Builders of small machine tools, and the workshops that keep them running, need a servo motor that drives a feed axis directly. It must bolt to their standard mounting face and run from the amplifier and cables they already have. Motors are bought in batches, and singly as spares. A failed motor stops a machine, so early returns cost more than the motor.

The table must creep smoothly, and the axis must give full torque from switch-on without a search move. Coolant splashes the motor. Nobody will clean a fan or filter. The motor is bolted to a metal bed of at least 400 × 400 × 20 mm. Both plugs must be reached from one side, and the four M8 mounting screws go in from behind the flange.

The maker is an electric-motor factory. New tooling may cost €600,000 in all.

| Item | Target or limit |
|---|---|
| Volume | 20,000 a year |
| Factory cost | €170 at most |
| Rated output | 450 W: 2.84 N·m at 1500 rpm, continuous |
| Peak torque | 8.92 N·m for 3 s |
| Top speed | 3000 rpm |
| Amplifier | Three-phase, 200 V; 3.8 A rated, 11 A peak |
| Position signal | 8192 pulses a turn, 5 V |
| Load at shaft tip | 490 N radial, 98 N axial |
| Bearing life | 20,000 h at 1500 rpm |
| Mounting face | 130 mm square; pilot 110 h7 × 6; four 9 mm holes on a 145 mm circle |
| Shaft end | 19 h6 × 40, tip 58 mm before the face; key 5 × 5 × 25; M5 end thread |
| Receptacles | MS3102 16S-8P for power; 17-pin M23 for signals |
| Length behind face | 185 mm at most |
| Height above shaft axis | 115 mm at most |
| Mass | 6.5 kg at most |
| Protection | IP67, except at the shaft opening |
| Room | 0 to 40 °C |

## Design

**What the shaft end asks**

The worst steady load is 490 N across the shaft tip. At the shoulder, 40 mm back, it bends the 19 mm shaft with 19.6 N·m, or 29 MPa (32M/πd³). A 1 mm fillet keeps the local peak modest for C45 steel. The peak torque puts 939 N on the key (8.92 N·m over 9.5 mm), which is light: 23 MPa on 20 × 2 mm of flank, where steel takes over 100. The shaft end is therefore not the hard part. The hard parts are peak torque from 11 A, heat without a fan, and a sealed housing within the cost.

**Torque without a gearbox**

A small fast motor with a reducer would be lighter, but it brings play into a feed axis and another sealed assembly to pay for. I drive directly with a permanent-magnet motor of twelve teeth and eight poles. Each tooth has its own coil, so the end turns stand only about 9 mm past the stack. A winding spread over several slots has longer heads at both ends and eats into the 185 mm.

The stack is 92 sheets of 0.5 mm M400-50A, 115 mm outside and 71.5 mm in the bore. Its 46 mm are set by the first moments after switch-on, when the current may be 30° out of phase: 40 mm would then give 9.0 × 0.87 = 7.8 N·m of the 8.92 wanted. The extra 6 mm cost iron, copper and magnet, but they fit in the room behind the winding and leave the frame's length alone. A core in segments would pack more copper, but needs another die and puts joints in the yoke. The tooling limit decides for whole rings, wound in place. That makes the slot a matter of access: a 2.2 mm nozzle with 0.4 mm each side needs a lane of 3.0 mm, which sets both the slot mouth and the gap between finished coils. Beside that lane go 48 turns of 0.9 mm wire per tooth, laid in nested layers.

Four coils in series have 192 × 0.136 m × 0.0172 / 0.636 mm² = 0.71 Ω. At 3.8 A and a cautious 105 °C the copper loses 3 × 3.8² × 0.71 × 1.33 = 41 W. I estimate 0.94 N·m per ampere: 3.6 N·m at 3.8 A and 10.35 N·m at 11 A. The estimated back voltage at 3000 rpm is 171 V, inside the 200 V supply.

**Creeping smoothly**

Twelve slots and eight poles cog 24 times a turn, every 15°. Two magnet rows offset by half of that, 7.5°, oppose each other's main ripple. Each row sits on its own half of the rotor core. The halves are identical, and a peg and socket set the offset when they meet face to face. Sintered steel suits this, because the press forms peg, socket and the ribs between magnets, and only the bore is machined.

The magnets are 4 mm thick in the middle. Aramid bands hold them and leave a running gap of 0.55 mm. Aluminium rings close the ends and take balancing weights.

**A housing that sheds the heat**

With iron, bearing and seal losses the total is about 74 W. Cast iron loses on mass: frame and brackets come to some 1.6 kg in aluminium, and iron at 2.7 times the density would take the motor to some 9 kg.

A die-cast frame would need draft over 112 mm of length, which is 2.9 mm a side at 1.5°, and another large die. The cost aim decides for a 6063-T6 extrusion, sawn and bored. Its cooling ribs and the channels for four M6 tie bolts come straight from the extrusion die. The corners are cut back to leave about 3 mm round an M8 screw head. The brackets, full of pockets and bosses, are die-cast in A380 and machined at their fits.

The frame is heated to 160 °C and shrunk onto the stack with 0.18 mm of interference. The loosest pair has 0.14 mm. At 90 °C aluminium outgrows steel by 11.4 × 10⁻⁶ × 115 × 70 = 0.09 mm, so 0.05 mm of grip remains. A locking screw backs it up. This works only if the die holds the laminations' outside within 0.02 mm.

**One bearing fixed, one free**

The bearings' middles are 104 mm apart and the front one is 73 mm from the shaft tip. The front bearing carries 490 × 177 / 104 = 834 N, the rear 344 N. The front is a sealed 6206 and the rear a sealed 6204.

Fixing both would fight the frame, which outgrows the shaft as it warms. The front one is fixed, by a circlip on the shaft and a clamped retainer in the bracket, so the coupling end stays put. The rear one slides against a wave washer of 129 N.

**Reading position on a shaft that moves**

The fixed front bearing has a price at the far end. The encoder disc is about 131 mm behind it, and a frame 49 K warmer opens the reading gap by 0.07 mm. I set the gap at 0.25 mm with a selected shim.

A closed bought encoder would avoid this, but it has its own bearings and coupling, and the cost aim rules it out. Instead a glass disc sits on the motor's own shaft, between an infrared LED and a detector chip. The detector splits each of 2048 lines in four, giving 8192. A disc with 8192 lines of its own would have a quarter of the pitch and ask for a closer gap. Three pole tracks tell the amplifier at switch-on where the magnets stand, to within 30° electrical.

**Coolant out, earth through**

Each bracket's spigot has an O-ring, and the tie bolts run outside it, so they need no seals. Four flat NBR gaskets seal the cover, the power pedestal and both receptacles. Bare metal stops at the screws set each 1 mm gasket to 0.8 mm. The same stops, with toothed washers, earth the receptacle shells. Screws whose holes lead from outside into the housing get thread lock, which also seals them. The shaft has a 30 × 47 × 7 lip seal.

**Two plugs on one side**

Both receptacles point up. The power receptacle's solder cups reach 9 mm below its seat, so it stands on a die-cast pedestal where the joints and earth wire have room. Three leads rise through a grommet, and their slack is laced to the jumpers between the coils. Fifteen signal wires run from a plug on the encoder board to the other receptacle, on the cover's neck.

**How it goes together**

The wound stator drops into the hot frame from the rear. The power connections are soldered while that end is open. The front bracket with its bearing is pressed onto the finished rotor, and both enter from the front on a guide, against the magnets' pull. The rear bracket and tie bolts follow, then the encoder. The disc is centred under a camera on wet adhesive and cured.

The lip seal goes in near the end and is reached from outside. Four screws open the cover, and the board unplugs. Two jacking threads push the rear bracket off.

**Where it stands against the brief**

- Rated output: to be tested; 3.6 N·m estimated against 2.84.
- Peak torque: to be tested. The estimated margin is 16% with the current in phase. Three seconds at 17 A/mm² add about 6 K.
- Top speed and supply: to be tested; 171 V estimated at 3000 rpm, before the winding's own voltage drop.
- Full torque from switch-on: to be tested. Until the first edge of a pole track passes, at most 15° of shaft turn away, the current may be 30° out of phase. That leaves 87% of the torque (cos 30°): 10.35 × 0.866 = 8.96 N·m against 8.92. This margin, under 1%, is the weakest point of the design. An error of 1° electrical in the disc's index uses it up (cos 31° leaves 8.87 N·m), and hot magnets give less. No search move is needed. Before release a hot sample must give 8.92 N·m at 11 A with the current out of phase by 30° plus the largest index error, and the torque measured on it sets the stack's final length. Mass and back voltage leave little room for a longer one, so both must be checked on that motor.
- 8192 pulses: to be tested. The detector's pin order and track positions must be checked against its data sheet before boards and discs are ordered.
- Smooth creep: to be tested.
- Shaft loads: met. The fillet about doubles the 29 MPa nominal to 58 MPa, against a fatigue limit of some 250 MPa for C45.
- Bearing life: met for fatigue. With axial load and preload the front bearing sees about 0.94 kN; (19.5 / 0.94)³ million turns is some 99,000 h at 1500 rpm, against 20,000 h. The smaller rear one sees under 0.5 kN, and (12.7 / 0.5)³ gives some 180,000 h. Grease life is to be tested.
- Mounting face, shaft end, receptacles, screw access and plug side: met as drawn. Face 130 mm square, pilot 110 h7 × 6, four 9 mm holes on 145 mm; shaft 19 h6 × 40, tip at 58 mm, key 5 × 5 × 25, M5; MS3102 16S-8P and 17-pin M23, both upward; corners open behind the flange.
- Existing amplifier and cables: not shown. The brief has no pin table; the buyer's must be compared with the wiring of both receptacles before release.
- Length behind the face: met, 164 mm against 185.
- Height above the axis: met, 101.6 mm against 115.
- Mass: to be weighed. The pieces add up to about 6.3 kg, which is the stated mass, against 6.5.
- IP67: to be tested.
- Room of 40 °C without a fan: to be tested. I estimate 69 °C at the frame and 85 °C in the winding at 3.8 A. No sensor guards the winding; the amplifier works out overload from current.
- Cost and tooling: not costed. Piece prices at 20,000 a year and die quotes must be added up against €170 and €600,000 before release. The extruded frame, whole-ring laminations, sintered core and built-in encoder serve them.

Two steps need proof on the first article: the laminations' 0.02 mm, and the winding program, since the turns fit only if laid in order. The code disc and its hub must come off before the rear bracket can, and a new disc and hub must then be fitted at the factory, the disc centred and its index turned to phase U, since a wrong angle could make the axis run away.

design.py (build123d, millimetres) builds the pieces and their assembly, and ends with product, the parts list, where each made piece names the folder of its shop programs. Its other words: bodies: what moves as one, the first standing still; joins: how the copies of a body hold; joints: a tree, each at 0 in the pose drawn; cables: drawn only; order: each copy with the way it comes from, and how far; show: about six seconds of the product at work; stands: false if it is held, hung or bolted down; mounted: what a wall, door or bench holds; part_of: the larger machine; carries: the load of its use; yearly: how many are made in a year; spec: the ratings, loads, sizes and flows of such a product; drives: what moves each axis; tolerances: datums, sizes and fits that matter, by piece. Part 1 of 3:

FILE: design.py
"""AC servo motor: 450 W, 200 V, 3.8 A, 1500 rpm, 130 mm flange, optical encoder of 8192 pulses.

Pieces on the motor's axis have z along it, counted rearward from the flange face, y up, and x to the right
as seen from the encoder end. The pedestal, the receptacles and their gaskets stand upright on z = 0.
"""
from functools import cache
from math import atan2, cos, degrees, hypot, radians, sin, sqrt, tan

from build123d import *


# ---- Mounting face: flange 130, pilot 110 h7, four holes for M8 on a circle of 145
FLANGE = 130
FLANGE_CORNER = 21
FLANGE_T, FLANGE_BLEND = 12, 1
AXIS_HEIGHT = FLANGE / 2
PILOT_D, PILOT_H = 110, 6
MOUNT_CIRCLE, MOUNT_HOLE = 145, 9

# ---- Shop allowances
STOCK = 0.5  # on the faces of die castings that are machined
DRAFT, CORE_DRAFT = 1.5, 2.5
LEAD_IN = 0.5
GASKET_T, GASKET_GAP = 1, 0.8  # 50 Shore A: free, and squeezed by a fifth
STOP_R, STOP_PLAY = 2.7, 0.2  # round each screw a bare metal stop stands through the gasket, and sets its squeeze
LABEL_T = 0.25

# ---- Frame
FRAME_FRONT, FRAME_REAR = 14, 126
FRAME_HALF = 64.5
ARM_HALF = 40  # the section is a cross, its corners cut back for the mounting screws
RECESS = 48.5
RIBS = (0, 5, 10, 15, 21, 27, 33)
RIB_TIP, RIB_ROOT = 1.6, 2.2
EDGE_RIB = 2.2
RIB_FLOOR_R, RIB_DEPTH, RIB_DEPTH_AT_BOLT = 61.3, 10, 1.6
FLUTE_PITCH, FLUTE_DEPTH = 1, 0.3
TOP_GROOVE, TOP_GROOVE_DEPTH = (21.5, 24.5), 1.5
TOP_FLUTES = 10
FRAME_BORE = 113  # as extruded
SPIGOT_D, SPIGOT_H, SPIGOT_PLAY = 116, 8, 0.04  # a land of 4.3 centres it before the O-ring enters
O_RING_BORE, O_RING_CORD = 113, 1.5
O_GROOVE_D, O_GROOVE_W, O_GROOVE_LAND = 113.6, 2, 1.2
TIE_BOLT_AT, TIE_HOLE, TIE_CHANNEL = (58, 34.3), 6.6, 6.8
LOCK_WASHER_T = 1.6
LEAD_HOLE, GROMMET_BORE, GROMMET_D, GROMMET_LIP = 8, 4.8, 11, 1.5
EARTH_AT, EARTH_LUG_TURN = 93.5, -35
EARTH_FLAT_W, EARTH_FLAT, EARTH_FLAT_DEPTH = 12, (94.5, 97), 0.3  # bare metal under the lug
STATOR_SCREW_AT = 50  # under the rating plate
RATING_PLATE, RATING_PLATE_AT = (18.5, 27), 45

# ---- Front bracket
FRONT_WEB = (1.5, 5)
FRONT_RIBS, RIB_T = 12, 2.4
SEAL_D, SEAL_W, SEAL_AT = 47, 7, -5.5
SHAFT_HOLE = 42  # passes the press sleeve for the bearing's inner ring, and the opened circlip
FRONT_BEARING = (30, 62, 16)  # 6206
FRONT_BEARING_AT = 7
FRONT_BEARING_END = FRONT_BEARING_AT + FRONT_BEARING[2]
FRONT_HUB_END = FRONT_BEARING_END - 0.2  # the retainer still clamps a bearing that is 0.12 under width
BEARING_RELIEF_D, BEARING_RELIEF_AT = 54, 4.5
BACK_POCKETS = ([(62, -9, 1.2), (58.4, -9, 1.2), (55, -22, 8), (47.5, -35, 1.5), (62, -35, 1.5)],
                [(62, 9, 1.2), (62, 28, 1.5), (51.8, 28, 1.5), (56, 19, 8), (58.4, 9, 1.2)])
FACE_POCKETS = ([(62.5, 39.5, 1.5), (62, 51, 1), (58.5, 49.5, 1.2), (54, 43.5, 5), (46, 46, 5), (43.5, 54, 5), (49.5, 58.5, 1.2), (51, 62, 1), (37.5, 62.5, 1.5),
                 (37.5, 44, 2), (49, 29.8, 1.2), (52, 31, 1.2), (52.5, 39.5, 4)],
                [(62, -6.5, 1.5), (62, 6.5, 1.5), (57.5, 6.5, 1.5), (57.5, -6.5, 1.5)])
BACK_POCKET_FLOOR, FACE_POCKET_FLOOR = 4, 8.5
RETAINER_CIRCLE, RETAINER_BOSS, RETAINER_DEPTH = 77, 9, 8
BOSS_WELL, BOSS_CORE, BOSS_CORE_END = 10, 4.4, 9.5
RETAINER_D, RETAINER_BORE, RETAINER_T = 92, 54, 3
GUIDE_D, GUIDE_TOP, GUIDE_NOTCH = 5.6, 25.5, 5  # two cast pins centre and clock the retainer

# ---- Rear bracket
PLATE_BACK = 130
PLATE_ARM = ARM_HALF + 0.5
BOLT_PAD, BOLT_PAD_BACK = (50, 27.5), 133
JACK_AT = (33, 57)
REAR_WEB, REAR_RIBS, REAR_RIB_TOP = 126.5, 8, 122
REAR_BEARING = (20, 47, 14)  # 6204
REAR_BEARING_AT = 112
REAR_BEARING_END = REAR_BEARING_AT + REAR_BEARING[2]
WAVE_GAP, WAVE_BITE, WAVE_T, WAVE_RING, WAVES = 2, 0.15, 0.46, (38.4, 46), 4
REAR_FLOOR = REAR_BEARING_END + WAVE_GAP
REAR_HUB_END = REAR_BEARING_AT - 1
COVER_PILOT_D = 56.6
CARRIER_SEAT, CARRIER_PILOT_D = 133.5, 22

# ---- Encoder cover
COVER_FRONT, COVER_STEP, COVER_FLANGE_BACK, COVER_BACK = 132, 136, 140.5, 164
COVER_PAD = COVER_FRONT - GASKET_GAP
COVER_DRAFT = 1
CUP_R, CUP_BORE, CUP_FLOOR = 30.4, 57, 2.5
COVER_RIM_R = 35.5
COVER_TAB = (37, -24, 17)  # reach, and its two edges
COVER_SCREW_AT = (32.3, -19.3)
COVER_KEY = 2  # the left screw stands this much out of the pattern, so the cover fits one way only
FIN_STEP, FIN_SQUARE, FIN_SHORT_R, FIN_T, FIN_BLEND = 10, 35.8, 33, 2, 1.5
NECK_HALF, NECK_TOP, NECK_BLEND = 15.6, 47, 0.8
NECK_ROOM = (13, 41.5)  # half width and ceiling
WARNING_LABEL, WARNING_LABEL_AT = (18.5, 26), 2.5
LABEL_RECESS, LABEL_RECESS_DEPTH = (21, 29), 0.3

# ---- Pedestal and receptacles
POWER_AT, SIGNAL_AT = 108, 148
PEDESTAL_HALF, PEDESTAL_REAR, PEDESTAL_FRONT = 18.3, 17.7, 22.7
PEDESTAL_KNEE, PEDESTAL_H, PEDESTAL_TOP_HALF = 8, 18.9, 16.3
PEDESTAL_WALL, PEDESTAL_DECK = 2.5, 3
PILLAR_R = 4.8  # the screws' holes are open to the weather, so each pillar presses the gasket all round its foot
PILLAR_CORE = 4.1  # at the top of the cored hole
FOOT_D, FOOT_SEAT_D, FOOT_SINK = 5.2, 5.5, 1  # four bare feet in the frame's top locate, stop and earth the pedestal
PEDESTAL_LIP = 0.5  # its gasket stands proud at the sides and in front
PEDESTAL_BASE = FRAME_HALF + GASKET_GAP
POWER_BASE = PEDESTAL_BASE + PEDESTAL_H + GASKET_GAP
SIGNAL_BASE = NECK_TOP + GASKET_GAP
RECEPTACLE_FLANGE_T, RECEPTACLE_TAIL, CUP_LENGTH = 2.3, 5, 4
POWER = dict(square=32.5, pitch=24.6, barrel=25.4, height=16.6, tail=20, lead=1.27, gasket=33.6)  # MIL-DTL-5015 MS3102 16S-8P, 1-20 UNEF
SIGNAL = dict(square=28, pitch=22.6, barrel=23, height=16, tail=18, lead=1, gasket=31.2)  # M23 x 1 flange receptacle, 17 pins
POWER_PIN_CIRCLE, POWER_PIN_D, SIGNAL_PIN_D = 8.8, 1.6, 1  # five contacts of size 16
RECEPTACLE_HOLE = 3.2
M25_CLEAR, M3_CLEAR, M4_CLEAR = 2.9, 3.4, 4.5

# ---- Stator: 12 teeth
STATOR_D, STATOR_BORE = 115, 71.5
STATOR_SHRINK, STATOR_UNDER = 0.18, 0.02  # the loosest pair keeps 0.05 in a frame at 90 C, and grips up to 128 C
SHEET_T, SHEETS = 0.5, 92  # full peak torque even with the current 30 degrees out of phase
STACK = SHEET_T * SHEETS
STACK_FRONT = 42
STACK_REAR = STACK_FRONT + STACK
TEETH, TOOTH_W = 12, 9
SLOT_TOP, SLOT_FLOOR, SLOT_MOUTH, SLOT_CORNER = 37.5, 52, 3, 0.5
PEG_CIRCLE, PEG_HOLE, PEG_D = 108, 2.5, 2.2
NOTCH_W, NOTCH_FLOOR = 5, 56
INSULATOR_T, INSULATOR_H, INSULATOR_WALL = 2, 11, 1.4
LINER_T, LINER_PAST = 0.25, 2  # the overhang is the creepage from coil to stack
LINER_MOUTH = 3.4  # between the lips that cover the backs of the tooth tips
WEDGE_T, WEDGE_W = 0.5, 10  # it laps each lip by 3.3
COIL_FROM, COIL_TO = 36, 50
COIL_TURNS, WIRE_D = 48, 0.9  # IEC 60317 grade 2, 0.99 at most over the enamel
NEEDLE_W, NEEDLE_PLAY = 2.2, 0.4  # the winder's nozzle, and its room on each side
COIL_GAP = NEEDLE_W + 2 * NEEDLE_PLAY  # its lane between two finished coils, from the slot's mouth to its floor

# ---- Rotor: 8 poles in two rows
SHAFT_TIP, SHAFT_D, SHAFT_END_L, SHAFT_FILLET = -58, 19, 40, 1  # shaft end 19 h6
KEY_W, KEY_L, KEY_DEPTH, KEY_AT = 5, 25, 3, -41.5  # DIN 6885 A 5 x 5 x 25
KEYWAY_W = 4.97  # P9
END_TAP_DEPTH = 12  # M5
SEAL_TRACK_D = 29.95  # the bearing passes over it
FRONT_JOURNAL, REAR_JOURNAL = FRONT_BEARING[0] + 0.01, REAR_BEARING[0] + 0.01  # ground within k6
CIRCLIP_T, CIRCLIP_GROOVE_D, CIRCLIP_GROOVE_W = 1.5, 28.6, 1.6  # DIN 471, 30 x 1.5
COLLAR_D, CORE_SEAT_D, CORE_PRESS, REAR_COLLAR_D = 36, 32, 0.04, 26
CORE_D, CORE_L, CORE_LEAD_IN, CORE_STOCK = 62, STACK / 2, 0.6, 0.25
CORE_RIB_W, CORE_RIB_H = 1.5, 1  # a magnet has 0.12 of play between two ribs
CORE_PEG_CIRCLE, CORE_PEG, CORE_SOCKET = 47, (5, 1.5), (5.2, 1.8)  # across and high
RING_D, RING_T, RING_LEAD_IN, RING_HOLE_CIRCLE, RING_HOLE = 66, 3, 0.4, 50, 5
POLES, MAGNET_T, MAGNET_CROWN, MAGNET_SPAN, ROW_OFFSET = 8, 4, 17, 42, 7.5
BAND_T = 0.2
NOSE_D, STUB_D, STUB_PLAY, STUB_AT, SHAFT_REAR = 14, 10, 0.02, 136.5, 143
STUB_TAP_DEPTH = 8  # M4

# ---- Encoder
CARRIER_D, CARRIER_T, CARRIER_HOLE, CARRIER_SCREW_CIRCLE = 54, 3, 17, 30
CARRIER_RING, CARRIER_RING_TOP = (21.3, 24), 146.5
POST_CIRCLE, POST_D, POST_ANGLES = 47, 6, (30, 150, 270)
DOWEL_D, DOWEL_L, DOWEL_PROUD, DOWEL_ANGLES = 2.5, 6, 2, (17, 163)  # ISO 2338; they set the detector over the tracks
DOWEL_SEAT, DOWEL_DRILL, DOWEL_DEPTH = 2.49, 2.3, 4.5
CARRIER_SCREW_ANGLES = (30, 150, 280)  # uneven, so the carrier fits one way only
OPTICS_R, OPTICS_ANGLE = 14.5, 210
LED_D, LED_LENS, LED_H, LED_TOP, LED_SLOT = 4.7, 4, 4.5, 142, 3
BOARD_D, BOARD_HOLE, BOARD_T, BOARD_AT, BOARD_SCREW_HOLE = 54, 14, 1.6, 148, 2.7
BOARD_DOWEL_HOLE, BOARD_DOWEL_SLOT = 2.55, 3.3
BOARD_NOTCH_D, BOARD_NOTCH_R = 5, 26.5  # the way for the LED's leads
DETECTOR = (5, 5, 0.9)
READ_GAP = 0.25  # shimmed within 0.03; a hot frame opens it by 0.07, and frost closes it by 0.05
SHIM_D, SHIM_T = 16, 0.5  # DIN 988, chosen from 0.1 to 0.9 in steps of 0.05
DISC_D, DISC_BORE, DISC_T = 33.2, 18, 1
DISC_AT = BOARD_AT - DETECTOR[2] - READ_GAP - DISC_T
DISC_PLAY = 0.3  # room on the hub's neck to centre the tracks
HUB_AT, HUB_TOP = STUB_AT + SHIM_T, 147
HUB_D, HUB_FLANGE_D, HUB_FLANGE_T = 15, 24, 2
SOCKET_DEPTH, SOCKET_H, SOCKET_PITCH, SOCKET_ENDS, PLUG_OUT = 4.05, 4.25, 1.25, 4.5, 1.6  # JST GH, side entry
SOCKET_WAYS, SOCKET_AT = 15, 20.5
LED_WAYS, LED_SOCKET_R, LED_SOCKET_ANGLE = 2, 20.5, 240


# ======================================================================== sketches and patterns
def polar(r, angle):
    return r * cos(radians(angle)), r * sin(radians(angle))


def turned(point, angle):
    """A point (x, y, and perhaps a corner radius) turned about the origin."""
    c, s = cos(radians(angle)), sin(radians(angle))
    return (point[0] * c - point[1] * s, point[0] * s + point[1] * c, *point[2:])


def around(points, count, start=0):
    return [turned(p, start + 360 * k / count) for k in range(count) for p in points]


def square_of(pitch):
    return around([(pitch / 2, pitch / 2)], 4)


def blend(before, corner, after):
    """Where the radius of a corner starts, its middle, and where it ends."""
    at = Vector(*corner[:2])
    if len(corner) < 3 or not corner[2]:
        return [at]
    u, v = (Vector(*before[:2]) - at).normalized(), (Vector(*after[:2]) - at).normalized()
    half = radians(u.get_angle(v)) / 2
    reach = corner[2] / tan(half)
    return [at + u * reach, at + (u + v).normalized() * corner[2] * (1 / sin(half) - 1), at + v * reach]


def outline(points, plane=Plane.XY):
    """A sketch from corners (x, y) or (x, y, radius)."""
    corners = [blend(points[k - 1], p, points[(k + 1) % len(points)]) for k, p in enumerate(points)]
    edges = []
    for corner, following in zip(corners, corners[1:] + corners[:1]):
        if len(corner) == 3:
            edges.append(Edge.make_three_point_arc(*corner))
        if (following[0] - corner[-1]).length > 1e-6:
            edges.append(Edge.make_line(corner[-1], following[0]))
    face = Face(Wire(edges))
    return plane * Sketch([face if face.normal_at().Z > 0 else -face])


def section(points):
    """Half of a round piece, from corners (r, z), ready to revolve about z."""
    return outline(points, Plane.XZ)


def level(z):
    return Plane.XY.offset(z)


def rounds(places, d, z):
    with BuildSketch(level(z)) as sketch:
        with Locations(*places):
            Circle(d / 2)
    return sketch.sketch


def pin(d, start, end, taper=0.0):
    """A round that narrows from d at z = start toward z = end."""
    small = d / 2 - abs(end - start) * tan(radians(taper))
    with BuildPart() as part:
        revolve(section([(0, start), (d / 2, start), (small, end), (0, end)]), Axis.Z)
    return part.part


def pocket(plan, mouth, floor, radius=0.6):
    """The steel that cores the pockets of a sketch: drafted from their mouth, and rounded at the floor."""
    inward, cores = Plane((0, 0, mouth), z_dir=(0, 0, floor - mouth)), []
    for face in (level(mouth) * plan).faces():
        with BuildPart() as steel:
            extrude(face, abs(floor - mouth), dir=inward.z_dir)
            draft(steel.faces().filter_by(lambda side: abs(side.normal_at().Z) < 0.5), inward, CORE_DRAFT)
            fillet(steel.faces().sort_by(Axis(inward.origin, inward.z_dir))[-1].edges(), radius)
        cores += steel.solids()
    return Part(cores)


def between_ribs(inner, outer, count, start, bosses, boss_d):
    """The plan of the pockets in a ring with radial ribs, some of which carry a boss."""
    with BuildSketch() as plan:
        Circle(outer)
        Circle(inner, mode=Mode.SUBTRACT)
        with PolarLocations((inner + outer) / 2, count, start):
            Rectangle(outer - inner + 2, RIB_T, mode=Mode.SUBTRACT)
        with Locations(*bosses):
            Circle(boss_d / 2, mode=Mode.SUBTRACT)
        fillet(plan.vertices(), 2)
    return plan.sketch


def stop_corner(screw, reach, grow=0.0):
    """The plan of a stop in the first quadrant: from just inside a screw out to the corner reach."""
    r = STOP_R + grow
    x, y = screw[0] - r, screw[1] - r
    return [(x, reach[1]), (x, y, r), (reach[0], y), reach]


def tap_drill(d):
    return {2.5: 2.05, 3: 2.5, 4: 3.3, 5: 4.2, 6: 5}[d]


PITCH = {2.5: 0.45, 3: 0.5, 4: 0.7, 5: 0.8, 6: 1}
TAP_RUN_OUT = 2.5  # pitches of drilled hole under the thread


def tapped_hole(d, mouth, depth):
    """A blind thread from z = mouth, with the drilled hole and the drill's point under it; depth has a sign."""
    way, core = (1 if depth > 0 else -1), tap_drill(d) / 2
    floor = mouth + depth + way * TAP_RUN_OUT * PITCH[d]
    with BuildPart() as part:
        revolve(section([(0, mouth), (d / 2, mouth), (d / 2, mouth + depth), (core, mouth + depth), (core, floor),
                         (0, floor + way * core / tan(radians(59)))]), Axis.Z)
    return part.part


def cross(half, arm, corner, inner):
    """The housing's outline: a cross with cut-back corners."""
    return around([(half, -arm, corner), (half, arm, corner), (RECESS, arm, inner), (arm, RECESS, inner)], 4)


TIE_BOLTS = around([TIE_BOLT_AT], 4)
MOUNT_HOLES = around([(MOUNT_CIRCLE / 2, 0)], 4, 45)
RETAINER_SCREWS = around([(RETAINER_CIRCLE / 2, 0)], 4, 45)
JACK_HOLES = around([JACK_AT], 2)
TAB_SCREWS = {a: (COVER_SCREW_AT[0], COVER_SCREW_AT[1] + COVER_KEY * (a == 180)) for a in (0, 90, 180, 270)}  # each on its tab, as if that lay on +x
COVER_SCREWS = [turned(p, a) for a, p in TAB_SCREWS.items()]
GUIDES = around([(RETAINER_D / 2, 0)], 2, 90)
CARRIER_SCREWS = [polar(CARRIER_SCREW_CIRCLE / 2, a) for a in CARRIER_SCREW_ANGLES]
POSTS = [polar(POST_CIRCLE / 2, a) for a in POST_ANGLES]
DOWELS = [polar(POST_CIRCLE / 2, a) for a in DOWEL_ANGLES]
PEGS = around([(PEG_CIRCLE / 2, 0)], 3, 30)
RING_HOLES = around([(RING_HOLE_CIRCLE / 2, 0)], POLES)
POWER_SCREWS, SIGNAL_SCREWS = square_of(POWER["pitch"]), square_of(SIGNAL["pitch"])
POWER_PINS = around([(POWER_PIN_CIRCLE / 2, 0)], 5, 198)  # A to E
KEY_ANGLE = 270
SIGNAL_PINS = [p for r, count in ((6.6, 11), (3.3, 5)) for p in around([(r, 0)], count, KEY_ANGLE + 180 / count)] + [(0, 0)]  # 1 to 17, anticlockwise from the key
OPTICS = polar(OPTICS_R, OPTICS_ANGLE)
BOARD_NOTCH = polar(BOARD_NOTCH_R, OPTICS_ANGLE)
LED_SOCKET_AT, LED_SOCKET_TURN = polar(LED_SOCKET_R, LED_SOCKET_ANGLE), LED_SOCKET_ANGLE - 180
M25_DEPTH, POST_DEPTH = 6, 7.5


# ======================================================================== frame
def flutes(start, end, count):
    """Fine vee grooves, centred on the face from start to end; the metal lies to its left."""
    a, b = Vector(*start), Vector(*end)
    along = (b - a).normalized()
    inward = Vector(-along.Y, along.X) * FLUTE_DEPTH
    first = (a + b) / 2 - along * FLUTE_PITCH * count / 2
    points = [first + along * FLUTE_PITCH * k / 2 + inward * (k % 2) for k in range(2 * count + 1)]
    return [(p.X, p.Y) for p in points]


def rib_gaps():
    """The fourteen gaps between the ribs of the right side, going up; they are shallow where the tie bolt runs."""
    ribs = sorted({*RIBS, *(-y for y in RIBS)})
    edge = ARM_HALF - EDGE_RIB + RIB_TIP / 2
    points = []
    for low, high in zip([-edge] + ribs, ribs + [edge]):
        middle = (low + high) / 2
        floor = max(sqrt(RIB_FLOOR_R ** 2 - max(abs(middle) - 1, 0) ** 2), FRAME_HALF - RIB_DEPTH)
        if abs(middle - TIE_BOLT_AT[1]) < TIE_HOLE:
            floor = FRAME_HALF - RIB_DEPTH_AT_BOLT
        wall = [(FRAME_HALF, RIB_TIP / 2 - 0.4), (FRAME_HALF - 0.4, RIB_TIP / 2), (floor + 0.6, RIB_ROOT / 2), (floor, RIB_ROOT / 2 + 0.6)]
        points += [(x, low + y) for x, y in wall] + [(x, high - y) for x, y in reversed(wall)]
    return points


def frame_outline():
    """The extruded section. The underside repeats the top"""
    face, arm, (inner, outer) = FRAME_HALF, ARM_HALF, TOP_GROOVE
    corner = ([(face - 0.4, arm)] + flutes((face - 0.4, arm), (RECESS, arm), 14) + [(RECESS, arm)]
              + flutes((RECESS, arm), (arm, RECESS), 11) + [(arm, RECESS)]
              + flutes((arm, RECESS), (arm, face - 0.4), 14) + [(arm, face - 0.4), (arm - 0.4, face)]
              + flutes((outer + TOP_FLUTES * FLUTE_PITCH + 1, face), (outer, face), TOP_FLUTES)
              + [(outer, face), (outer - 0.3, face - TOP_GROOVE_DEPTH), (inner + 0.3, face - TOP_GROOVE_DEPTH), (inner, face)])
    half = rib_gaps() + [(face, arm - 0.4)] + corner + [(-x, y) for x, y in reversed(corner)] + [(-face, arm - 0.4)]
    return half + [(-x, -y) for x, y in half]


FRAME_SEAT_END = FRAME_FRONT + SPIGOT_H + 1
STATOR_SEAT_END = STACK_REAR + 2
FRAME_REAR_BORE = [(SPIGOT_D / 2 + LEAD_IN, FRAME_REAR), (SPIGOT_D / 2, FRAME_REAR - 1.2), (SPIGOT_D / 2, STATOR_SEAT_END + 2),
                   ((STATOR_D - STATOR_SHRINK) / 2, STATOR_SEAT_END), ((STATOR_D - STATOR_SHRINK) / 2, STACK_FRONT), (FRAME_BORE / 2, STACK_FRONT)]
FRAME_FRONT_BORE = [(SPIGOT_D / 2 + LEAD_IN, FRAME_FRONT), (SPIGOT_D / 2, FRAME_FRONT + 1.2), (SPIGOT_D / 2, FRAME_SEAT_END),
                    (FRAME_BORE / 2, FRAME_SEAT_END + 1.5)]
FRAME_TOP = Plane((0, FRAME_HALF, 0), x_dir=(1, 0, 0), z_dir=(0, 1, 0))  # its y points forward
FRAME_POWER_SCREWS = [(x, y - POWER_AT) for x, y in POWER_SCREWS]
FRAME_M4 = [(0, -EARTH_AT), (0, -STATOR_SCREW_AT)]


def make_frame():
    with BuildPart() as frame:
        extrude(outline(frame_outline(), level(FRAME_FRONT)), FRAME_REAR - FRAME_FRONT)
        extrude(rounds(TIE_BOLTS, TIE_CHANNEL, FRAME_FRONT), FRAME_REAR - FRAME_FRONT, mode=Mode.SUBTRACT)
        revolve(section([(0, FRAME_REAR), *FRAME_REAR_BORE, *reversed(FRAME_FRONT_BORE), (0, FRAME_FRONT)]), Axis.Z, mode=Mode.SUBTRACT)
        with BuildSketch(FRAME_TOP):
            with Locations((0, -POWER_AT)):
                Circle(LEAD_HOLE / 2)
            with Locations(*FRAME_POWER_SCREWS):
                Circle(3 / 2)
            with Locations(*FRAME_M4):
                Circle(4 / 2)
        extrude(amount=-12, mode=Mode.SUBTRACT)
        with Locations(FRAME_TOP * Pos(0, -POWER_AT)):
            add(pin(LEAD_HOLE + 2 * LEAD_IN, 0, -1, 45), mode=Mode.SUBTRACT)
        with BuildSketch(FRAME_TOP):
            with Locations(*FRAME_POWER_SCREWS):
                Circle(FOOT_SEAT_D / 2)
        extrude(amount=-FOOT_SINK, mode=Mode.SUBTRACT)
        with BuildSketch(FRAME_TOP):
            SlotCenterPoint((0, -sum(EARTH_FLAT) / 2), (0, -EARTH_FLAT[0]), EARTH_FLAT_W)
        extrude(amount=-EARTH_FLAT_DEPTH, mode=Mode.SUBTRACT)
    return frame.part


# ======================================================================== brackets
def spigot(face, way):
    """A bracket's spigot with its O-ring groove and the land that centres it, from the face that meets the frame to its end."""
    r, groove = (SPIGOT_D - SPIGOT_PLAY) / 2, O_GROOVE_D / 2
    at = lambda depth: face + way * depth
    return [(r, face), (r, at(O_GROOVE_LAND)), (groove, at(O_GROOVE_LAND)), (groove, at(O_GROOVE_LAND + O_GROOVE_W)),
            (r, at(O_GROOVE_LAND + O_GROOVE_W)), (r, at(SPIGOT_H - LEAD_IN)), (r - LEAD_IN, at(SPIGOT_H))]


SWING = FLANGE * 0.75  # a radius that clears the corners
FRONT_PARTING = -STOCK
HUB_FACE_R = (RETAINER_CIRCLE + RETAINER_BOSS) / 2
FRONT_SEAL_BORE = [(SEAL_D / 2 + LEAD_IN, -PILOT_H), (SEAL_D / 2, -PILOT_H + 1), (SEAL_D / 2, SEAL_AT + SEAL_W), (SHAFT_HOLE / 2, SEAL_AT + SEAL_W),
                   (SHAFT_HOLE / 2, BEARING_RELIEF_AT + 1)]
FRONT_PILOT = [(PILOT_D / 2 - LEAD_IN, -PILOT_H), (PILOT_D / 2, -PILOT_H + LEAD_IN), (PILOT_D / 2, 0)]
FRONT_BEARING_BORE = [(FRONT_BEARING[1] / 2 + LEAD_IN, FRONT_HUB_END), (FRONT_BEARING[1] / 2, FRONT_HUB_END - LEAD_IN),
                      (FRONT_BEARING[1] / 2, FRONT_BEARING_AT), (BEARING_RELIEF_D / 2 - 1, FRONT_BEARING_AT)]


@cache
def cast_front_bracket():
    """The die casting: flange, pilot ring with ribbed pockets, bearing hub and spigot."""
    web_front, web_back = FRONT_WEB
    nose, hub, pad = -PILOT_H - STOCK, FRONT_HUB_END + STOCK, FRAME_FRONT + STOCK
    end = pad + SPIGOT_H
    seal, bore, pilot, rim = SEAL_D / 2 - STOCK, FRONT_BEARING[1] / 2 - STOCK, PILOT_D / 2 + STOCK, SPIGOT_D / 2 + STOCK
    seat, shoulder = SEAL_AT + SEAL_W - STOCK, FRONT_BEARING_AT + STOCK
    with BuildPart() as casting:
        with BuildSketch(level(FRONT_PARTING)):
            RectangleRounded(FLANGE, FLANGE, FLANGE_CORNER)
        extrude(amount=FLANGE_T - FRONT_PARTING, taper=DRAFT)
        fillet(casting.faces().sort_by(Axis.Z)[-1].edges(), FLANGE_BLEND)
        extrude(outline(cross(FLANGE / 2, PLATE_ARM + 0.5, 1.5, 1), level(FRONT_PARTING)), pad - FRONT_PARTING, taper=DRAFT)
        add(pin(SPIGOT_D - 2, FRONT_PARTING, pad), mode=Mode.SUBTRACT)
        revolve(section([
            (seal + 0.1, nose), (seal - 0.3, seat, 0.8), (SHAFT_HOLE / 2 - STOCK, seat), (SHAFT_HOLE / 2 - STOCK - 0.2, BEARING_RELIEF_AT),
            (BEARING_RELIEF_D / 2 - 0.2, BEARING_RELIEF_AT, 1), (BEARING_RELIEF_D / 2, shoulder), (bore - 0.4, shoulder, 0.8), (bore + 0.2, hub),
            (bore + 4.2, hub), (bore + 4.8, web_back, 1.5), (rim - 4.6, web_back, 1.5), (rim - 3.8, end), (rim - 0.1, end), (rim + 0.1, pad),
            (rim + 0.1, FRONT_PARTING), (pilot + 0.1, FRONT_PARTING), (pilot - 0.1, nose)]), Axis.Z)
        add(pocket(between_ribs(seal + 4.5, pilot - 4, FRONT_RIBS, 180 / FRONT_RIBS, RETAINER_SCREWS, BOSS_WELL + 4.4), nose, web_front, 1.2), mode=Mode.SUBTRACT)
        half, root = RETAINER_BOSS / 2, bore + 1.5  # the screw bosses run into the hub
        boss = [(root, -half), (HUB_FACE_R, -half, half - 0.1), (HUB_FACE_R, half, half - 0.1), (root, half)]
        with BuildSketch(level(web_back - 1)):
            with PolarLocations(0, 4, 45):
                add(outline(boss))
        extrude(amount=hub - web_back + 1, taper=DRAFT)
        with Locations(*RETAINER_SCREWS):
            add(pin(BOSS_WELL, nose, web_front, CORE_DRAFT), mode=Mode.SUBTRACT)
            add(pin(BOSS_CORE, web_front, BOSS_CORE_END, CORE_DRAFT), mode=Mode.SUBTRACT)
            add(pin(tap_drill(4) - 0.2, hub, hub - RETAINER_DEPTH, 2), mode=Mode.SUBTRACT)
        with Locations(*GUIDES):
            add(pin(GUIDE_D, web_back - 1, GUIDE_TOP, DRAFT))
        with PolarLocations(0, 4):  # the flange is cored from behind under the frame, and from its face elsewhere
            for plan in BACK_POCKETS:
                add(pocket(outline(plan), pad, BACK_POCKET_FLOOR), mode=Mode.SUBTRACT)
            for plan in FACE_POCKETS:
                add(pocket(outline(plan), FRONT_PARTING, FACE_POCKET_FLOOR), mode=Mode.SUBTRACT)
        with Locations(*MOUNT_HOLES):
            add(pin(MOUNT_HOLE - STOCK, FLANGE_T, FRONT_PARTING, 2), mode=Mode.SUBTRACT)
        with Locations(*TIE_BOLTS):
            add(pin(tap_drill(6) - STOCK, pad, FRONT_PARTING, 2), mode=Mode.SUBTRACT)
    return casting.part


def make_front_bracket():
    far, beyond = -PILOT_H - 2, GUIDE_TOP + 2
    with BuildPart() as bracket:
        add(cast_front_bracket())
        revolve(section([(0, far), (SWING, far), (SWING, 0), *reversed(FRONT_PILOT), *FRONT_SEAL_BORE, (0, FRONT_SEAL_BORE[-1][1])]), Axis.Z, mode=Mode.SUBTRACT)
        revolve(section([(0, beyond), (SWING, beyond), (SWING, FRAME_FRONT), *spigot(FRAME_FRONT, 1), (PILOT_D / 2 - 5, FRAME_FRONT + SPIGOT_H),
                         (PILOT_D / 2 - 5, beyond - 1), (HUB_FACE_R, beyond - 1), (HUB_FACE_R, FRONT_HUB_END), *FRONT_BEARING_BORE, (0, FRONT_BEARING_AT)]),
                Axis.Z, mode=Mode.SUBTRACT)
        extrude(rounds(MOUNT_HOLES, MOUNT_HOLE, 0), FLANGE_T, mode=Mode.SUBTRACT)
        extrude(rounds(TIE_BOLTS, 6, 0), FRAME_FRONT, mode=Mode.SUBTRACT)
        with Locations(*RETAINER_SCREWS):
            add(tapped_hole(4, FRONT_HUB_END, -RETAINER_DEPTH), mode=Mode.SUBTRACT)
    return bracket.part


def cover_outline(z, inset=0.0, neck=NECK_TOP):
    """The cover's flange: a round with four tabs in a pinwheel, and the foot of the neck."""
    reach, low, high = COVER_TAB
    with BuildSketch(level(z)) as sketch:
        Circle(COVER_RIM_R - inset)
        with PolarLocations(0, 4), Locations(((reach - inset) / 2, (low + high) / 2)):
            RectangleRounded(reach - inset, high - low - 2 * inset, 1.2)
        if neck:
            with Locations((0, neck / 2)):
                RectangleRounded(2 * (NECK_HALF - inset), neck, 1.2)
    return sketch.sketch


REAR_PARTING = FRAME_REAR - STOCK
REAR_BEARING_BORE = [(REAR_BEARING[1] / 2 + LEAD_IN, REAR_HUB_END), (REAR_BEARING[1] / 2, REAR_HUB_END + LEAD_IN), (REAR_BEARING[1] / 2, REAR_FLOOR),
                     (CARRIER_PILOT_D / 2, REAR_FLOOR), (CARRIER_PILOT_D / 2, CARRIER_SEAT + 1)]


@cache
def cast_rear_bracket():
    """The die casting: plate, bolt pads, the cover's pad, and inside the spigot and a ribbed bearing hub."""
    rim, bore, hole = SPIGOT_D / 2 + STOCK, REAR_BEARING[1] / 2 - STOCK, CARRIER_PILOT_D / 2 - STOCK
    end, hub, floor, seat = REAR_PARTING - SPIGOT_H, REAR_HUB_END - STOCK, REAR_FLOOR - STOCK, CARRIER_SEAT + STOCK
    (pad_x, pad_y), ribs = BOLT_PAD, REAR_RIB_TOP
    with BuildPart() as casting:
        extrude(outline(cross(FLANGE / 2, PLATE_ARM, 1.5, 1), level(REAR_PARTING)), PLATE_BACK - REAR_PARTING, taper=DRAFT)
        fillet(casting.faces().sort_by(Axis.Z)[-1].edges(), 0.8)
        with BuildPart(mode=Mode.PRIVATE) as pad:
            extrude(outline([(pad_x, pad_y, 1.5), (FLANGE / 2, pad_y, 1.5), (FLANGE / 2, PLATE_ARM, 1.5), (pad_x, PLATE_ARM, 1.5)], level(REAR_PARTING)),
                    BOLT_PAD_BACK - REAR_PARTING, taper=DRAFT)
            fillet(pad.faces().sort_by(Axis.Z)[-1].edges(), 0.6)
        with PolarLocations(0, 4):
            add(pad.part)
        extrude(cover_outline(PLATE_BACK - 1, -0.2), COVER_PAD + STOCK - PLATE_BACK + 1, taper=CORE_DRAFT)
        add(pin(COVER_PILOT_D + 2 * STOCK + 0.2, PLATE_BACK, seat, CORE_DRAFT))
        add(pin(SPIGOT_D - 2, REAR_PARTING, REAR_WEB + 2), mode=Mode.SUBTRACT)
        revolve(section([(0, REAR_WEB + 2), (rim + 0.1, REAR_WEB + 2), (rim + 0.1, REAR_PARTING), (rim - 0.1, end), (rim - 3.8, end), (rim - 4.1, ribs, 0.5),
                         (bore + 4.2, ribs, 0.5), (bore + 3.7, hub), (0, hub)]), Axis.Z)
        screw_angle = degrees(atan2(COVER_SCREW_AT[1], COVER_SCREW_AT[0]))
        add(pocket(between_ribs(bore + 4.8, rim - 4.7, REAR_RIBS, screw_angle, COVER_SCREWS, 7), ribs, REAR_WEB, 1.2), mode=Mode.SUBTRACT)
        revolve(section([(0, hub), (bore + 0.2, hub), (bore - 0.4, floor, 0.8), (hole + 0.1, floor), (hole - 0.2, seat), (0, seat)]), Axis.Z, mode=Mode.SUBTRACT)
        with Locations(*TIE_BOLTS):
            add(pin(TIE_HOLE - STOCK, BOLT_PAD_BACK, REAR_PARTING, CORE_DRAFT), mode=Mode.SUBTRACT)
    return casting.part


def make_rear_bracket():
    far, beyond, pads = REAR_HUB_END - 2, CARRIER_SEAT + 1, NECK_TOP + 5
    with BuildPart() as bracket:
        add(cast_rear_bracket())
        revolve(section([(0, far), (SWING, far), (SWING, FRAME_REAR), *spigot(FRAME_REAR, -1), (PILOT_D / 2 - 3, FRAME_REAR - SPIGOT_H),
                         (PILOT_D / 2 - 3, REAR_HUB_END), *REAR_BEARING_BORE, (0, beyond)]), Axis.Z, mode=Mode.SUBTRACT)
        revolve(section([(0, beyond), (0, CARRIER_SEAT - 1), (CARRIER_PILOT_D / 2 - 1 + LEAD_IN, CARRIER_SEAT - 1), (CARRIER_PILOT_D / 2 + LEAD_IN, CARRIER_SEAT),
                         (COVER_PILOT_D / 2, CARRIER_SEAT), (COVER_PILOT_D / 2, COVER_PAD), (pads, COVER_PAD), (pads, beyond)]), Axis.Z, mode=Mode.SUBTRACT)
        extrude(rounds(TIE_BOLTS, TIE_HOLE, FRAME_REAR), BOLT_PAD_BACK - FRAME_REAR, mode=Mode.SUBTRACT)
        extrude(rounds(JACK_HOLES, 4, FRAME_REAR), PLATE_BACK - FRAME_REAR, mode=Mode.SUBTRACT)
        extrude(rounds(CARRIER_SCREWS, 2.5, REAR_FLOOR), CARRIER_SEAT - REAR_FLOOR, mode=Mode.SUBTRACT)
        with Locations(*COVER_SCREWS):
            add(tapped_hole(2.5, COVER_PAD, -M25_DEPTH), mode=Mode.SUBTRACT)
    return bracket.part


# ======================================================================== encoder cover and pedestal
COVER_PARTING = COVER_FRONT - STOCK
NECK_FACE = Plane((0, NECK_TOP, SIGNAL_AT), x_dir=(1, 0, 0), z_dir=(0, 1, 0))
SIGNAL_HOLE, POWER_HOLE = SIGNAL["tail"] + 1, POWER["tail"] + 1
FIN_ANGLES = range(130, 411, FIN_STEP)
FIN_LEAN = (COVER_BACK - COVER_FLANGE_BACK) * tan(radians(COVER_DRAFT))


def fin_reach(angle):
    """Five long fins on each side and below end on a square; those between them are short."""
    off = (angle + 45) % 90 - 45
    return FIN_SQUARE / cos(radians(off)) if abs(off) <= 2 * FIN_STEP else FIN_SHORT_R


def finned_outline():
    """The cup with its fins and neck, where it leaves the flange."""
    neck, top = NECK_HALF - 0.1, SIGNAL_BASE + STOCK + 0.4
    foot = sqrt(CUP_R ** 2 - neck ** 2)
    points = [(neck, foot, 0.6), (neck, top, 1.2), (-neck, top, 1.2), (-neck, foot, 0.6)]
    for angle in FIN_ANGLES:
        tip, root = fin_reach(angle), FIN_T / 2 + 0.4
        points += [turned(p, angle) for p in ((CUP_R, -root, 0.8), (tip, -FIN_T / 2, 0.85), (tip, FIN_T / 2, 0.85), (CUP_R, root, 0.8))]
    return points


def back_blend(edge, radius):
    """The corner that a radius takes off the cover's back, where a drafted wall ends at x = edge."""
    foot = (edge + 2 * radius * tan(radians(COVER_DRAFT)), COVER_BACK - 2 * radius)
    return section([(edge - 2 * radius, COVER_BACK), (edge, COVER_BACK, radius), foot, (edge + 1, foot[1]), (edge + 1, COVER_BACK + 1), (edge - 2 * radius, COVER_BACK + 1)])


def tab_stop(angle, reach, grow=0.0):
    """The plan of the stop round the screw of one tab of the cover."""
    x, y = TAB_SCREWS[angle]
    return [turned((p[0], -p[1], *p[2:]), angle) for p in stop_corner((x, -y), reach, grow)]


NECK_STOP = stop_corner(SIGNAL_SCREWS[0], (NECK_HALF + 2, NECK_HALF + 2))
TAB_CORNER = (COVER_TAB[0], -COVER_TAB[1])


@cache
def cast_encoder_cover():
    half, ceiling = NECK_ROOM
    neck_top = SIGNAL_BASE + STOCK + 0.6
    with BuildPart() as casting:
        extrude(cover_outline(COVER_PARTING, neck=0), COVER_STEP - COVER_PARTING, taper=DRAFT)
        extrude(cover_outline(COVER_STEP, 0.4, neck=0), COVER_FLANGE_BACK - COVER_STEP, taper=DRAFT)
        extrude(outline([(-NECK_HALF - 0.1, 0), (NECK_HALF + 0.1, 0), (NECK_HALF + 0.1, neck_top, 1.2), (-NECK_HALF - 0.1, neck_top, 1.2)], level(COVER_PARTING)),
                COVER_FLANGE_BACK - COVER_PARTING, taper=COVER_DRAFT)
        extrude(outline(finned_outline(), level(COVER_FLANGE_BACK)), COVER_BACK - COVER_FLANGE_BACK, taper=COVER_DRAFT)
        for angle in FIN_ANGLES:
            extrude(Rot(0, 0, angle) * back_blend(fin_reach(angle) - FIN_LEAN + 0.02, FIN_BLEND), FIN_T / 2 + 0.2, both=True, mode=Mode.SUBTRACT)
        for angle in (0, 180):
            extrude(Pos(0, neck_top) * Rot(0, 0, angle) * back_blend(NECK_HALF - 0.08 - FIN_LEAN, NECK_BLEND), neck_top - CUP_R + 3, dir=(0, -1, 0), mode=Mode.SUBTRACT)
        for angle in TAB_SCREWS:
            extrude(-outline(tab_stop(angle, (*TAB_CORNER, 1.2), STOCK), level(COVER_PARTING)).face(), GASKET_GAP, taper=5)
        with BuildSketch(level(COVER_PARTING)) as room:
            Circle(CUP_BORE / 2)
            with Locations((0, ceiling / 2)):
                RectangleRounded(2 * half, ceiling, 2.5)
            fillet(room.vertices().filter_by(lambda v: abs(hypot(v.X, v.Y) - CUP_BORE / 2) < 0.01 and v.Y > 1), 2)
        with BuildPart(mode=Mode.PRIVATE) as core:
            extrude(room.sketch, COVER_BACK - CUP_FLOOR - COVER_PARTING, taper=1.7)
            fillet(core.faces().sort_by(Axis.Z)[-1].edges(), 1)
        add(core.part, mode=Mode.SUBTRACT)
        with BuildSketch(level(COVER_BACK)) as recess:
            with Locations((0, WARNING_LABEL_AT)):
                RectangleRounded(*LABEL_RECESS, 1.2)
        extrude(recess.sketch, LABEL_RECESS_DEPTH, dir=(0, 0, -1), taper=30, mode=Mode.SUBTRACT)
    return casting.part


def make_encoder_cover():
    with BuildPart() as cover:
        add(cast_encoder_cover())
        split(bisect_by=level(COVER_PAD), keep=Keep.TOP)
        split(bisect_by=NECK_FACE.offset(GASKET_GAP), keep=Keep.BOTTOM)
        with BuildSketch(level(COVER_PAD)):
            Circle(FRAME_HALF)
            for angle in TAB_SCREWS:
                add(outline(tab_stop(angle, (TAB_CORNER[0] + 1, TAB_CORNER[1] + 1))), mode=Mode.SUBTRACT)
        extrude(amount=GASKET_GAP, mode=Mode.SUBTRACT)
        with BuildSketch(NECK_FACE):
            Rectangle(2 * NECK_HALF + 3, 2 * NECK_HALF + 3)
            with PolarLocations(0, 4):
                add(outline(NECK_STOP), mode=Mode.SUBTRACT)
        extrude(amount=GASKET_GAP, mode=Mode.SUBTRACT)
        extrude(rounds(COVER_SCREWS, M25_CLEAR, COVER_PAD), COVER_FLANGE_BACK - COVER_PAD, mode=Mode.SUBTRACT)
        with BuildSketch(NECK_FACE.offset(GASKET_GAP)):
            Circle(SIGNAL_HOLE / 2)
            with Locations(*SIGNAL_SCREWS):
                Circle(3 / 2)
        extrude(amount=NECK_ROOM[1] - SIGNAL_BASE - 3, mode=Mode.SUBTRACT)
    return cover.part


def pedestal_outline(z, inset, radius):
    """The pedestal's plan at a height: upright but for its draft to the knee, then sloping in to the top."""
    lean = min(z, PEDESTAL_KNEE) * tan(radians(3))
    share = max(z - PEDESTAL_KNEE, 0) / (PEDESTAL_H - PEDESTAL_KNEE)
    half, rear, front = ((side - lean) * (1 - share) + PEDESTAL_TOP_HALF * share - inset for side in (PEDESTAL_HALF, PEDESTAL_REAR, PEDESTAL_FRONT))
    return [(half, -rear, radius), (half, front, radius), (-half, front, radius), (-half, -rear, radius)]


FOOT_H = GASKET_GAP + FOOT_SINK


@cache
def cast_pedestal():
    ceiling, block = PEDESTAL_H - PEDESTAL_DECK, POWER["pitch"] / 2 - PILLAR_R
    with BuildPart() as room:
        loft([outline(pedestal_outline(z, PEDESTAL_WALL, 1.5), level(z)) for z in (-STOCK, PEDESTAL_KNEE, ceiling)], ruled=True)
        for side in (1, -1):  # pillars round the screws, tied to the walls
            for near, far in ((block, block + 2 * PILLAR_R), (-block, -PEDESTAL_REAR - 2)):
                plan = [(side * block, near, PILLAR_R - 0.1), (side * (PEDESTAL_HALF + 4), near), (side * (PEDESTAL_HALF + 4), far), (side * block, far, PILLAR_R - 0.1)]
                extrude(outline(plan, level(-STOCK)), ceiling + STOCK, taper=-2, mode=Mode.SUBTRACT)
    with BuildPart() as casting:
        loft([outline(pedestal_outline(z, 0, 2), level(z)) for z in (-STOCK, PEDESTAL_KNEE, PEDESTAL_H)], ruled=True)
        add(room.part, mode=Mode.SUBTRACT)
        add(pin(POWER_HOLE + 0.4, ceiling, PEDESTAL_H, 3), mode=Mode.SUBTRACT)
        with Locations(*POWER_SCREWS):
            add(pin(FOOT_D + 2 * STOCK, -STOCK, -FOOT_H - STOCK, 5))
        with BuildSketch(level(PEDESTAL_H)):
            with PolarLocations(0, 4):
                add(outline(stop_corner(POWER_SCREWS[0], (PEDESTAL_TOP_HALF, PEDESTAL_TOP_HALF, 2))))
        extrude(amount=GASKET_GAP, taper=5)
        with Locations(*POWER_SCREWS):
            add(pin(PILLAR_CORE, PEDESTAL_H + GASKET_GAP, -FOOT_H - STOCK, DRAFT), mode=Mode.SUBTRACT)
    return casting.part


def make_pedestal():
    """The screws draw the receptacle's plated flange onto four bare stops, and four bare feet onto the frame: shell and pedestal are earthed through them."""
    with BuildPart() as pedestal:
        add(cast_pedestal())
        split(bisect_by=level(-FOOT_H), keep=Keep.TOP)
        with BuildSketch():
            Circle(2 * PEDESTAL_FRONT)
            with Locations(*POWER_SCREWS):
                Circle(FOOT_D / 2, mode=Mode.SUBTRACT)
        extrude(amount=-FOOT_H, mode=Mode.SUBTRACT)
        extrude(rounds(POWER_SCREWS, M3_CLEAR, -FOOT_H), FOOT_H + PEDESTAL_H + GASKET_GAP, mode=Mode.SUBTRACT)
    return pedestal.part

# ======================================================================== gaskets and labels
def cover_gasket_outline():
    """The cover's flange, cut back round the four stops."""
    reach, low, high = COVER_TAB
    start, end = (sqrt(COVER_RIM_R ** 2 - high ** 2), high), (-low, sqrt(COVER_RIM_R ** 2 - low ** 2))
    a, b = (degrees(atan2(y, x)) for x, y in (start, end))
    rim = [(reach, high, 1.2), (*start, 0.5), (*polar(COVER_RIM_R / cos(radians(b - a) / 2), (a + b) / 2), 25), (*end, 0.5)]
    top, points = NECK_TOP - 0.2, []
    for angle in TAB_SCREWS:
        first, corner, last, _ = tab_stop(angle, TAB_CORNER, STOP_PLAY)
        side = [(*first, 0.5), corner, (*last, 0.5), *(turned(p, angle) for p in rim)]
        if angle == 90:
            side[2:5] = [(NECK_HALF, top, 1.2), (-NECK_HALF, top, 1.2), (-NECK_HALF, start[0] + 0.7, 0.5)]
        points += side
    return points


def make_cover_gasket():
    with BuildPart() as gasket:
        extrude(outline(cover_gasket_outline()), GASKET_T)
        extrude(rounds([(0, 0)], CUP_BORE, 0), GASKET_T, mode=Mode.SUBTRACT)
    return gasket.part


PEDESTAL_WINDOW = [(6.5, -14, 2), (6.5, -6.5, 1), (14.5, -6.5, 2), (14.5, 6.5, 2), (6.5, 6.5, 1), (6.5, 19.5, 2),
                   (-6.5, 19.5, 2), (-6.5, 6.5, 1), (-14.5, 6.5, 2), (-14.5, -6.5, 2), (-6.5, -6.5, 1), (-6.5, -14, 2)]
PEDESTAL_GASKET = [(x, max(y, POWER_AT - FRAME_REAR + 0.05), r) for x, y, r in pedestal_outline(0, -PEDESTAL_LIP, 2)]


def make_pedestal_gasket():
    with BuildPart() as gasket:
        extrude(outline(PEDESTAL_GASKET), GASKET_T)
        extrude(outline(PEDESTAL_WINDOW), GASKET_T, mode=Mode.SUBTRACT)
        extrude(rounds(POWER_SCREWS, FOOT_D, 0), GASKET_T, mode=Mode.SUBTRACT)
    return gasket.part


def receptacle_gasket_outline(sizes):
    """A square that stands proud of the flange, its corners cut back round the stops."""
    first, corner, last, _ = stop_corner(square_of(sizes["pitch"])[0], (sizes["gasket"] / 2, sizes["gasket"] / 2), STOP_PLAY)
    return around([(*last, 0.5), corner, (*first, 0.5)], 4)


def receptacle_gasket(sizes):
    with BuildPart() as gasket:
        extrude(outline(receptacle_gasket_outline(sizes)), GASKET_T)
        extrude(rounds([(0, 0)], sizes["tail"] + 2 * STOP_PLAY, 0), GASKET_T, mode=Mode.SUBTRACT)
    return gasket.part


def make_power_receptacle_gasket():
    return receptacle_gasket(POWER)


def make_encoder_receptacle_gasket():
    return receptacle_gasket(SIGNAL)


def oblong(width, height, radius):
    return [(x * width / 2, y * height / 2, radius) for x, y in ((1, -1), (1, 1), (-1, 1), (-1, -1))]


RATING_OUTLINE, WARNING_OUTLINE = oblong(*RATING_PLATE, 1), oblong(*WARNING_LABEL, 1)


def make_rating_plate():
    with BuildPart() as plate:
        extrude(outline(RATING_OUTLINE), LABEL_T)
    return plate.part


def make_warning_label():
    with BuildPart() as label:
        extrude(outline(WARNING_OUTLINE), LABEL_T)
    return label.part


# ======================================================================== stator
HALF_PITCH = 180 / TEETH
SLOT_ANGLES = [HALF_PITCH + 2 * HALF_PITCH * k for k in range(TEETH)]
TOOTH_ANGLES = [2 * HALF_PITCH * k for k in range(TEETH)]


def flank(x, inset=0.0):
    """Half the width of a slot that lies along +x."""
    return x * tan(radians(HALF_PITCH)) - (TOOTH_W / 2 + inset) / cos(radians(HALF_PITCH))


SLOT_ROUND = flank(SLOT_FLOOR) / tan(radians(45 + HALF_PITCH / 2))  # the floor is one arc from flank to flank


def slot_outline():
    half = [(STATOR_BORE / 2 - 2, SLOT_MOUTH / 2, 0.3), (SLOT_TOP, SLOT_MOUTH / 2, 0.3), (SLOT_TOP, flank(SLOT_TOP), SLOT_CORNER), (SLOT_FLOOR, flank(SLOT_FLOOR), SLOT_ROUND)]
    return [(x, -y, r) for x, y, r in half] + half[::-1]


def notch_outline():
    """Three notches take the weld seams, and a fourth at the top the locking screw."""
    return [(NOTCH_FLOOR, -NOTCH_W / 2, 0.3), (STATOR_D / 2 + 1, -NOTCH_W / 2, 0.3), (STATOR_D / 2 + 1, NOTCH_W / 2, 0.3), (NOTCH_FLOOR, NOTCH_W / 2, 0.3)]


NOTCH_ANGLES = (0, 90, 120, 240)


def make_stator_lamination():
    with BuildPart() as sheet:
        with BuildSketch():
            Circle(STATOR_D / 2)
            Circle(STATOR_BORE / 2, mode=Mode.SUBTRACT)
            with PolarLocations(0, TEETH, HALF_PITCH):
                add(outline(slot_outline()), mode=Mode.SUBTRACT)
            with Locations(*(Rot(0, 0, a) for a in NOTCH_ANGLES)):
                add(outline(notch_outline()), mode=Mode.SUBTRACT)
            with Locations(*PEGS):
                Circle(PEG_HOLE / 2, mode=Mode.SUBTRACT)
        extrude(amount=SHEET_T)
    return sheet.part


INSULATOR_D, INSULATOR_BORE = 112, 72
FENCE_R, FENCE_T, FENCE_HALF = 36.75, 1.3, 11
INSULATOR_RIM = SLOT_FLOOR + 0.8
PEG_L = 2.5


def make_end_insulator():
    """It lies on the stack's end at z = 0: a cap over each tooth, a fence at each tooth tip, and a rim behind the coils."""
    with BuildPart() as insulator:
        with BuildSketch():
            Circle(INSULATOR_D / 2)
            Circle(INSULATOR_BORE / 2, mode=Mode.SUBTRACT)
            with PolarLocations(0, TEETH, HALF_PITCH):
                add(outline(slot_outline()), mode=Mode.SUBTRACT)
        extrude(amount=INSULATOR_T)
        revolve(section([(INSULATOR_RIM, 1), (INSULATOR_RIM + INSULATOR_WALL + 0.3, 1), (INSULATOR_RIM + INSULATOR_WALL + 0.15, INSULATOR_H),
                         (INSULATOR_RIM + 0.15, INSULATOR_H)]), Axis.Z)
        with BuildSketch(level(INSULATOR_T)):
            with PolarLocations(0, TEETH):
                SlotArc(Edge.make_circle(FENCE_R, start_angle=-FENCE_HALF, end_angle=FENCE_HALF), FENCE_T)
        extrude(amount=INSULATOR_H - INSULATOR_T, taper=1)
        with Locations(*PEGS):
            add(pin(PEG_D, 0, -PEG_L, 2))
    return insulator.part


LINER_L = STACK + 2 * LINER_PAST
WEDGE_AT = SLOT_TOP + LINER_T
WEDGE_OUTLINE = oblong(WEDGE_W, LINER_L, 1)


def lined_slot(start, inset):
    """A slot's flanks and floor, drawn in by inset, from x = start outward."""
    edge = (start, flank(start, inset))
    floor = (SLOT_FLOOR - inset, flank(SLOT_FLOOR - inset, inset), SLOT_ROUND - inset)
    return [edge, floor, (floor[0], -floor[1], floor[2]), (edge[0], -edge[1])]


def liner_skin(inset):
    """One face of the liner, from the edge of one lip round the slot to the edge of the other."""
    top, corner = SLOT_TOP + inset, SLOT_CORNER - inset
    first, *floor, last = lined_slot(top, inset)
    return [(top, LINER_MOUTH / 2), (*first, corner), *floor, (*last, corner), (top, -LINER_MOUTH / 2)]


def make_slot_liner():
    """It lines the floor and both flanks of a slot, and turns in under the tooth tips."""
    with BuildPart() as liner:
        extrude(outline(liner_skin(0) + liner_skin(LINER_T)[::-1]), LINER_L)
    return liner.part


def make_slot_wedge():
    """It lies behind the liner's lips, from flank to flank."""
    with BuildPart() as wedge:
        extrude(outline(WEDGE_OUTLINE), WEDGE_T)
    return wedge.part


def coil_build(x):
    """The thickness of the winding on a tooth's flank, at x from the axis."""
    return x * tan(radians(HALF_PITCH)) - COIL_GAP / 2 / cos(radians(HALF_PITCH)) - TOOTH_W / 2 - LINER_T


def make_coil():
    """Enamelled wire round a tooth that lies along +x, needle-wound in place in nested layers and drawn as one body"""
    wide, long = TOOTH_W + 2 * LINER_T, STACK + 2 * INSULATOR_T
    with BuildPart() as coil:
        loft([outline(oblong(wide + 2 * coil_build(x), long + 2 * coil_build(x), coil_build(x)), Plane.YZ.offset(x)) for x in (COIL_FROM, COIL_TO)], ruled=True)
        with BuildSketch():  # the lined tooth and yoke
            Rectangle(STATOR_D, STATOR_D / 2)
            with PolarLocations(0, 2, -HALF_PITCH, 4 * HALF_PITCH):
                add(outline(lined_slot(SLOT_TOP - 5, LINER_T)), mode=Mode.SUBTRACT)
        extrude(amount=long / 2, both=True, mode=Mode.SUBTRACT)
        wedges = around([((WEDGE_AT + WEDGE_T) / cos(radians(HALF_PITCH)), 0)], TEETH)
        extrude(outline(wedges), STACK, both=True, mode=Mode.SUBTRACT)
    return coil.part


# ======================================================================== rotor
SHAFT_SHOULDER = SHAFT_TIP + SHAFT_END_L
COLLAR_END, CORE_SEAT_END = STACK_FRONT - RING_T, STACK_REAR + RING_T + 2
CIRCLIP_GROOVE = (FRONT_BEARING_AT - CIRCLIP_GROOVE_W + 0.05, FRONT_BEARING_AT + 0.05)
REAR_SEAT_END = REAR_BEARING_END + 0.5
SHAFT_FRONT = [(SHAFT_D / 2 - 1, SHAFT_TIP), (SHAFT_D / 2, SHAFT_TIP + 1), (SHAFT_D / 2, SHAFT_SHOULDER, SHAFT_FILLET),
               (SEAL_TRACK_D / 2 - 0.8, SHAFT_SHOULDER), (SEAL_TRACK_D / 2, SHAFT_SHOULDER + 2), (SEAL_TRACK_D / 2, CIRCLIP_GROOVE[0]),
               (CIRCLIP_GROOVE_D / 2, CIRCLIP_GROOVE[0]), (CIRCLIP_GROOVE_D / 2, CIRCLIP_GROOVE[1]), (FRONT_JOURNAL / 2, CIRCLIP_GROOVE[1]),
               (FRONT_JOURNAL / 2, FRONT_BEARING_END), (COLLAR_D / 2 - LEAD_IN, FRONT_BEARING_END), (COLLAR_D / 2, FRONT_BEARING_END + LEAD_IN)]
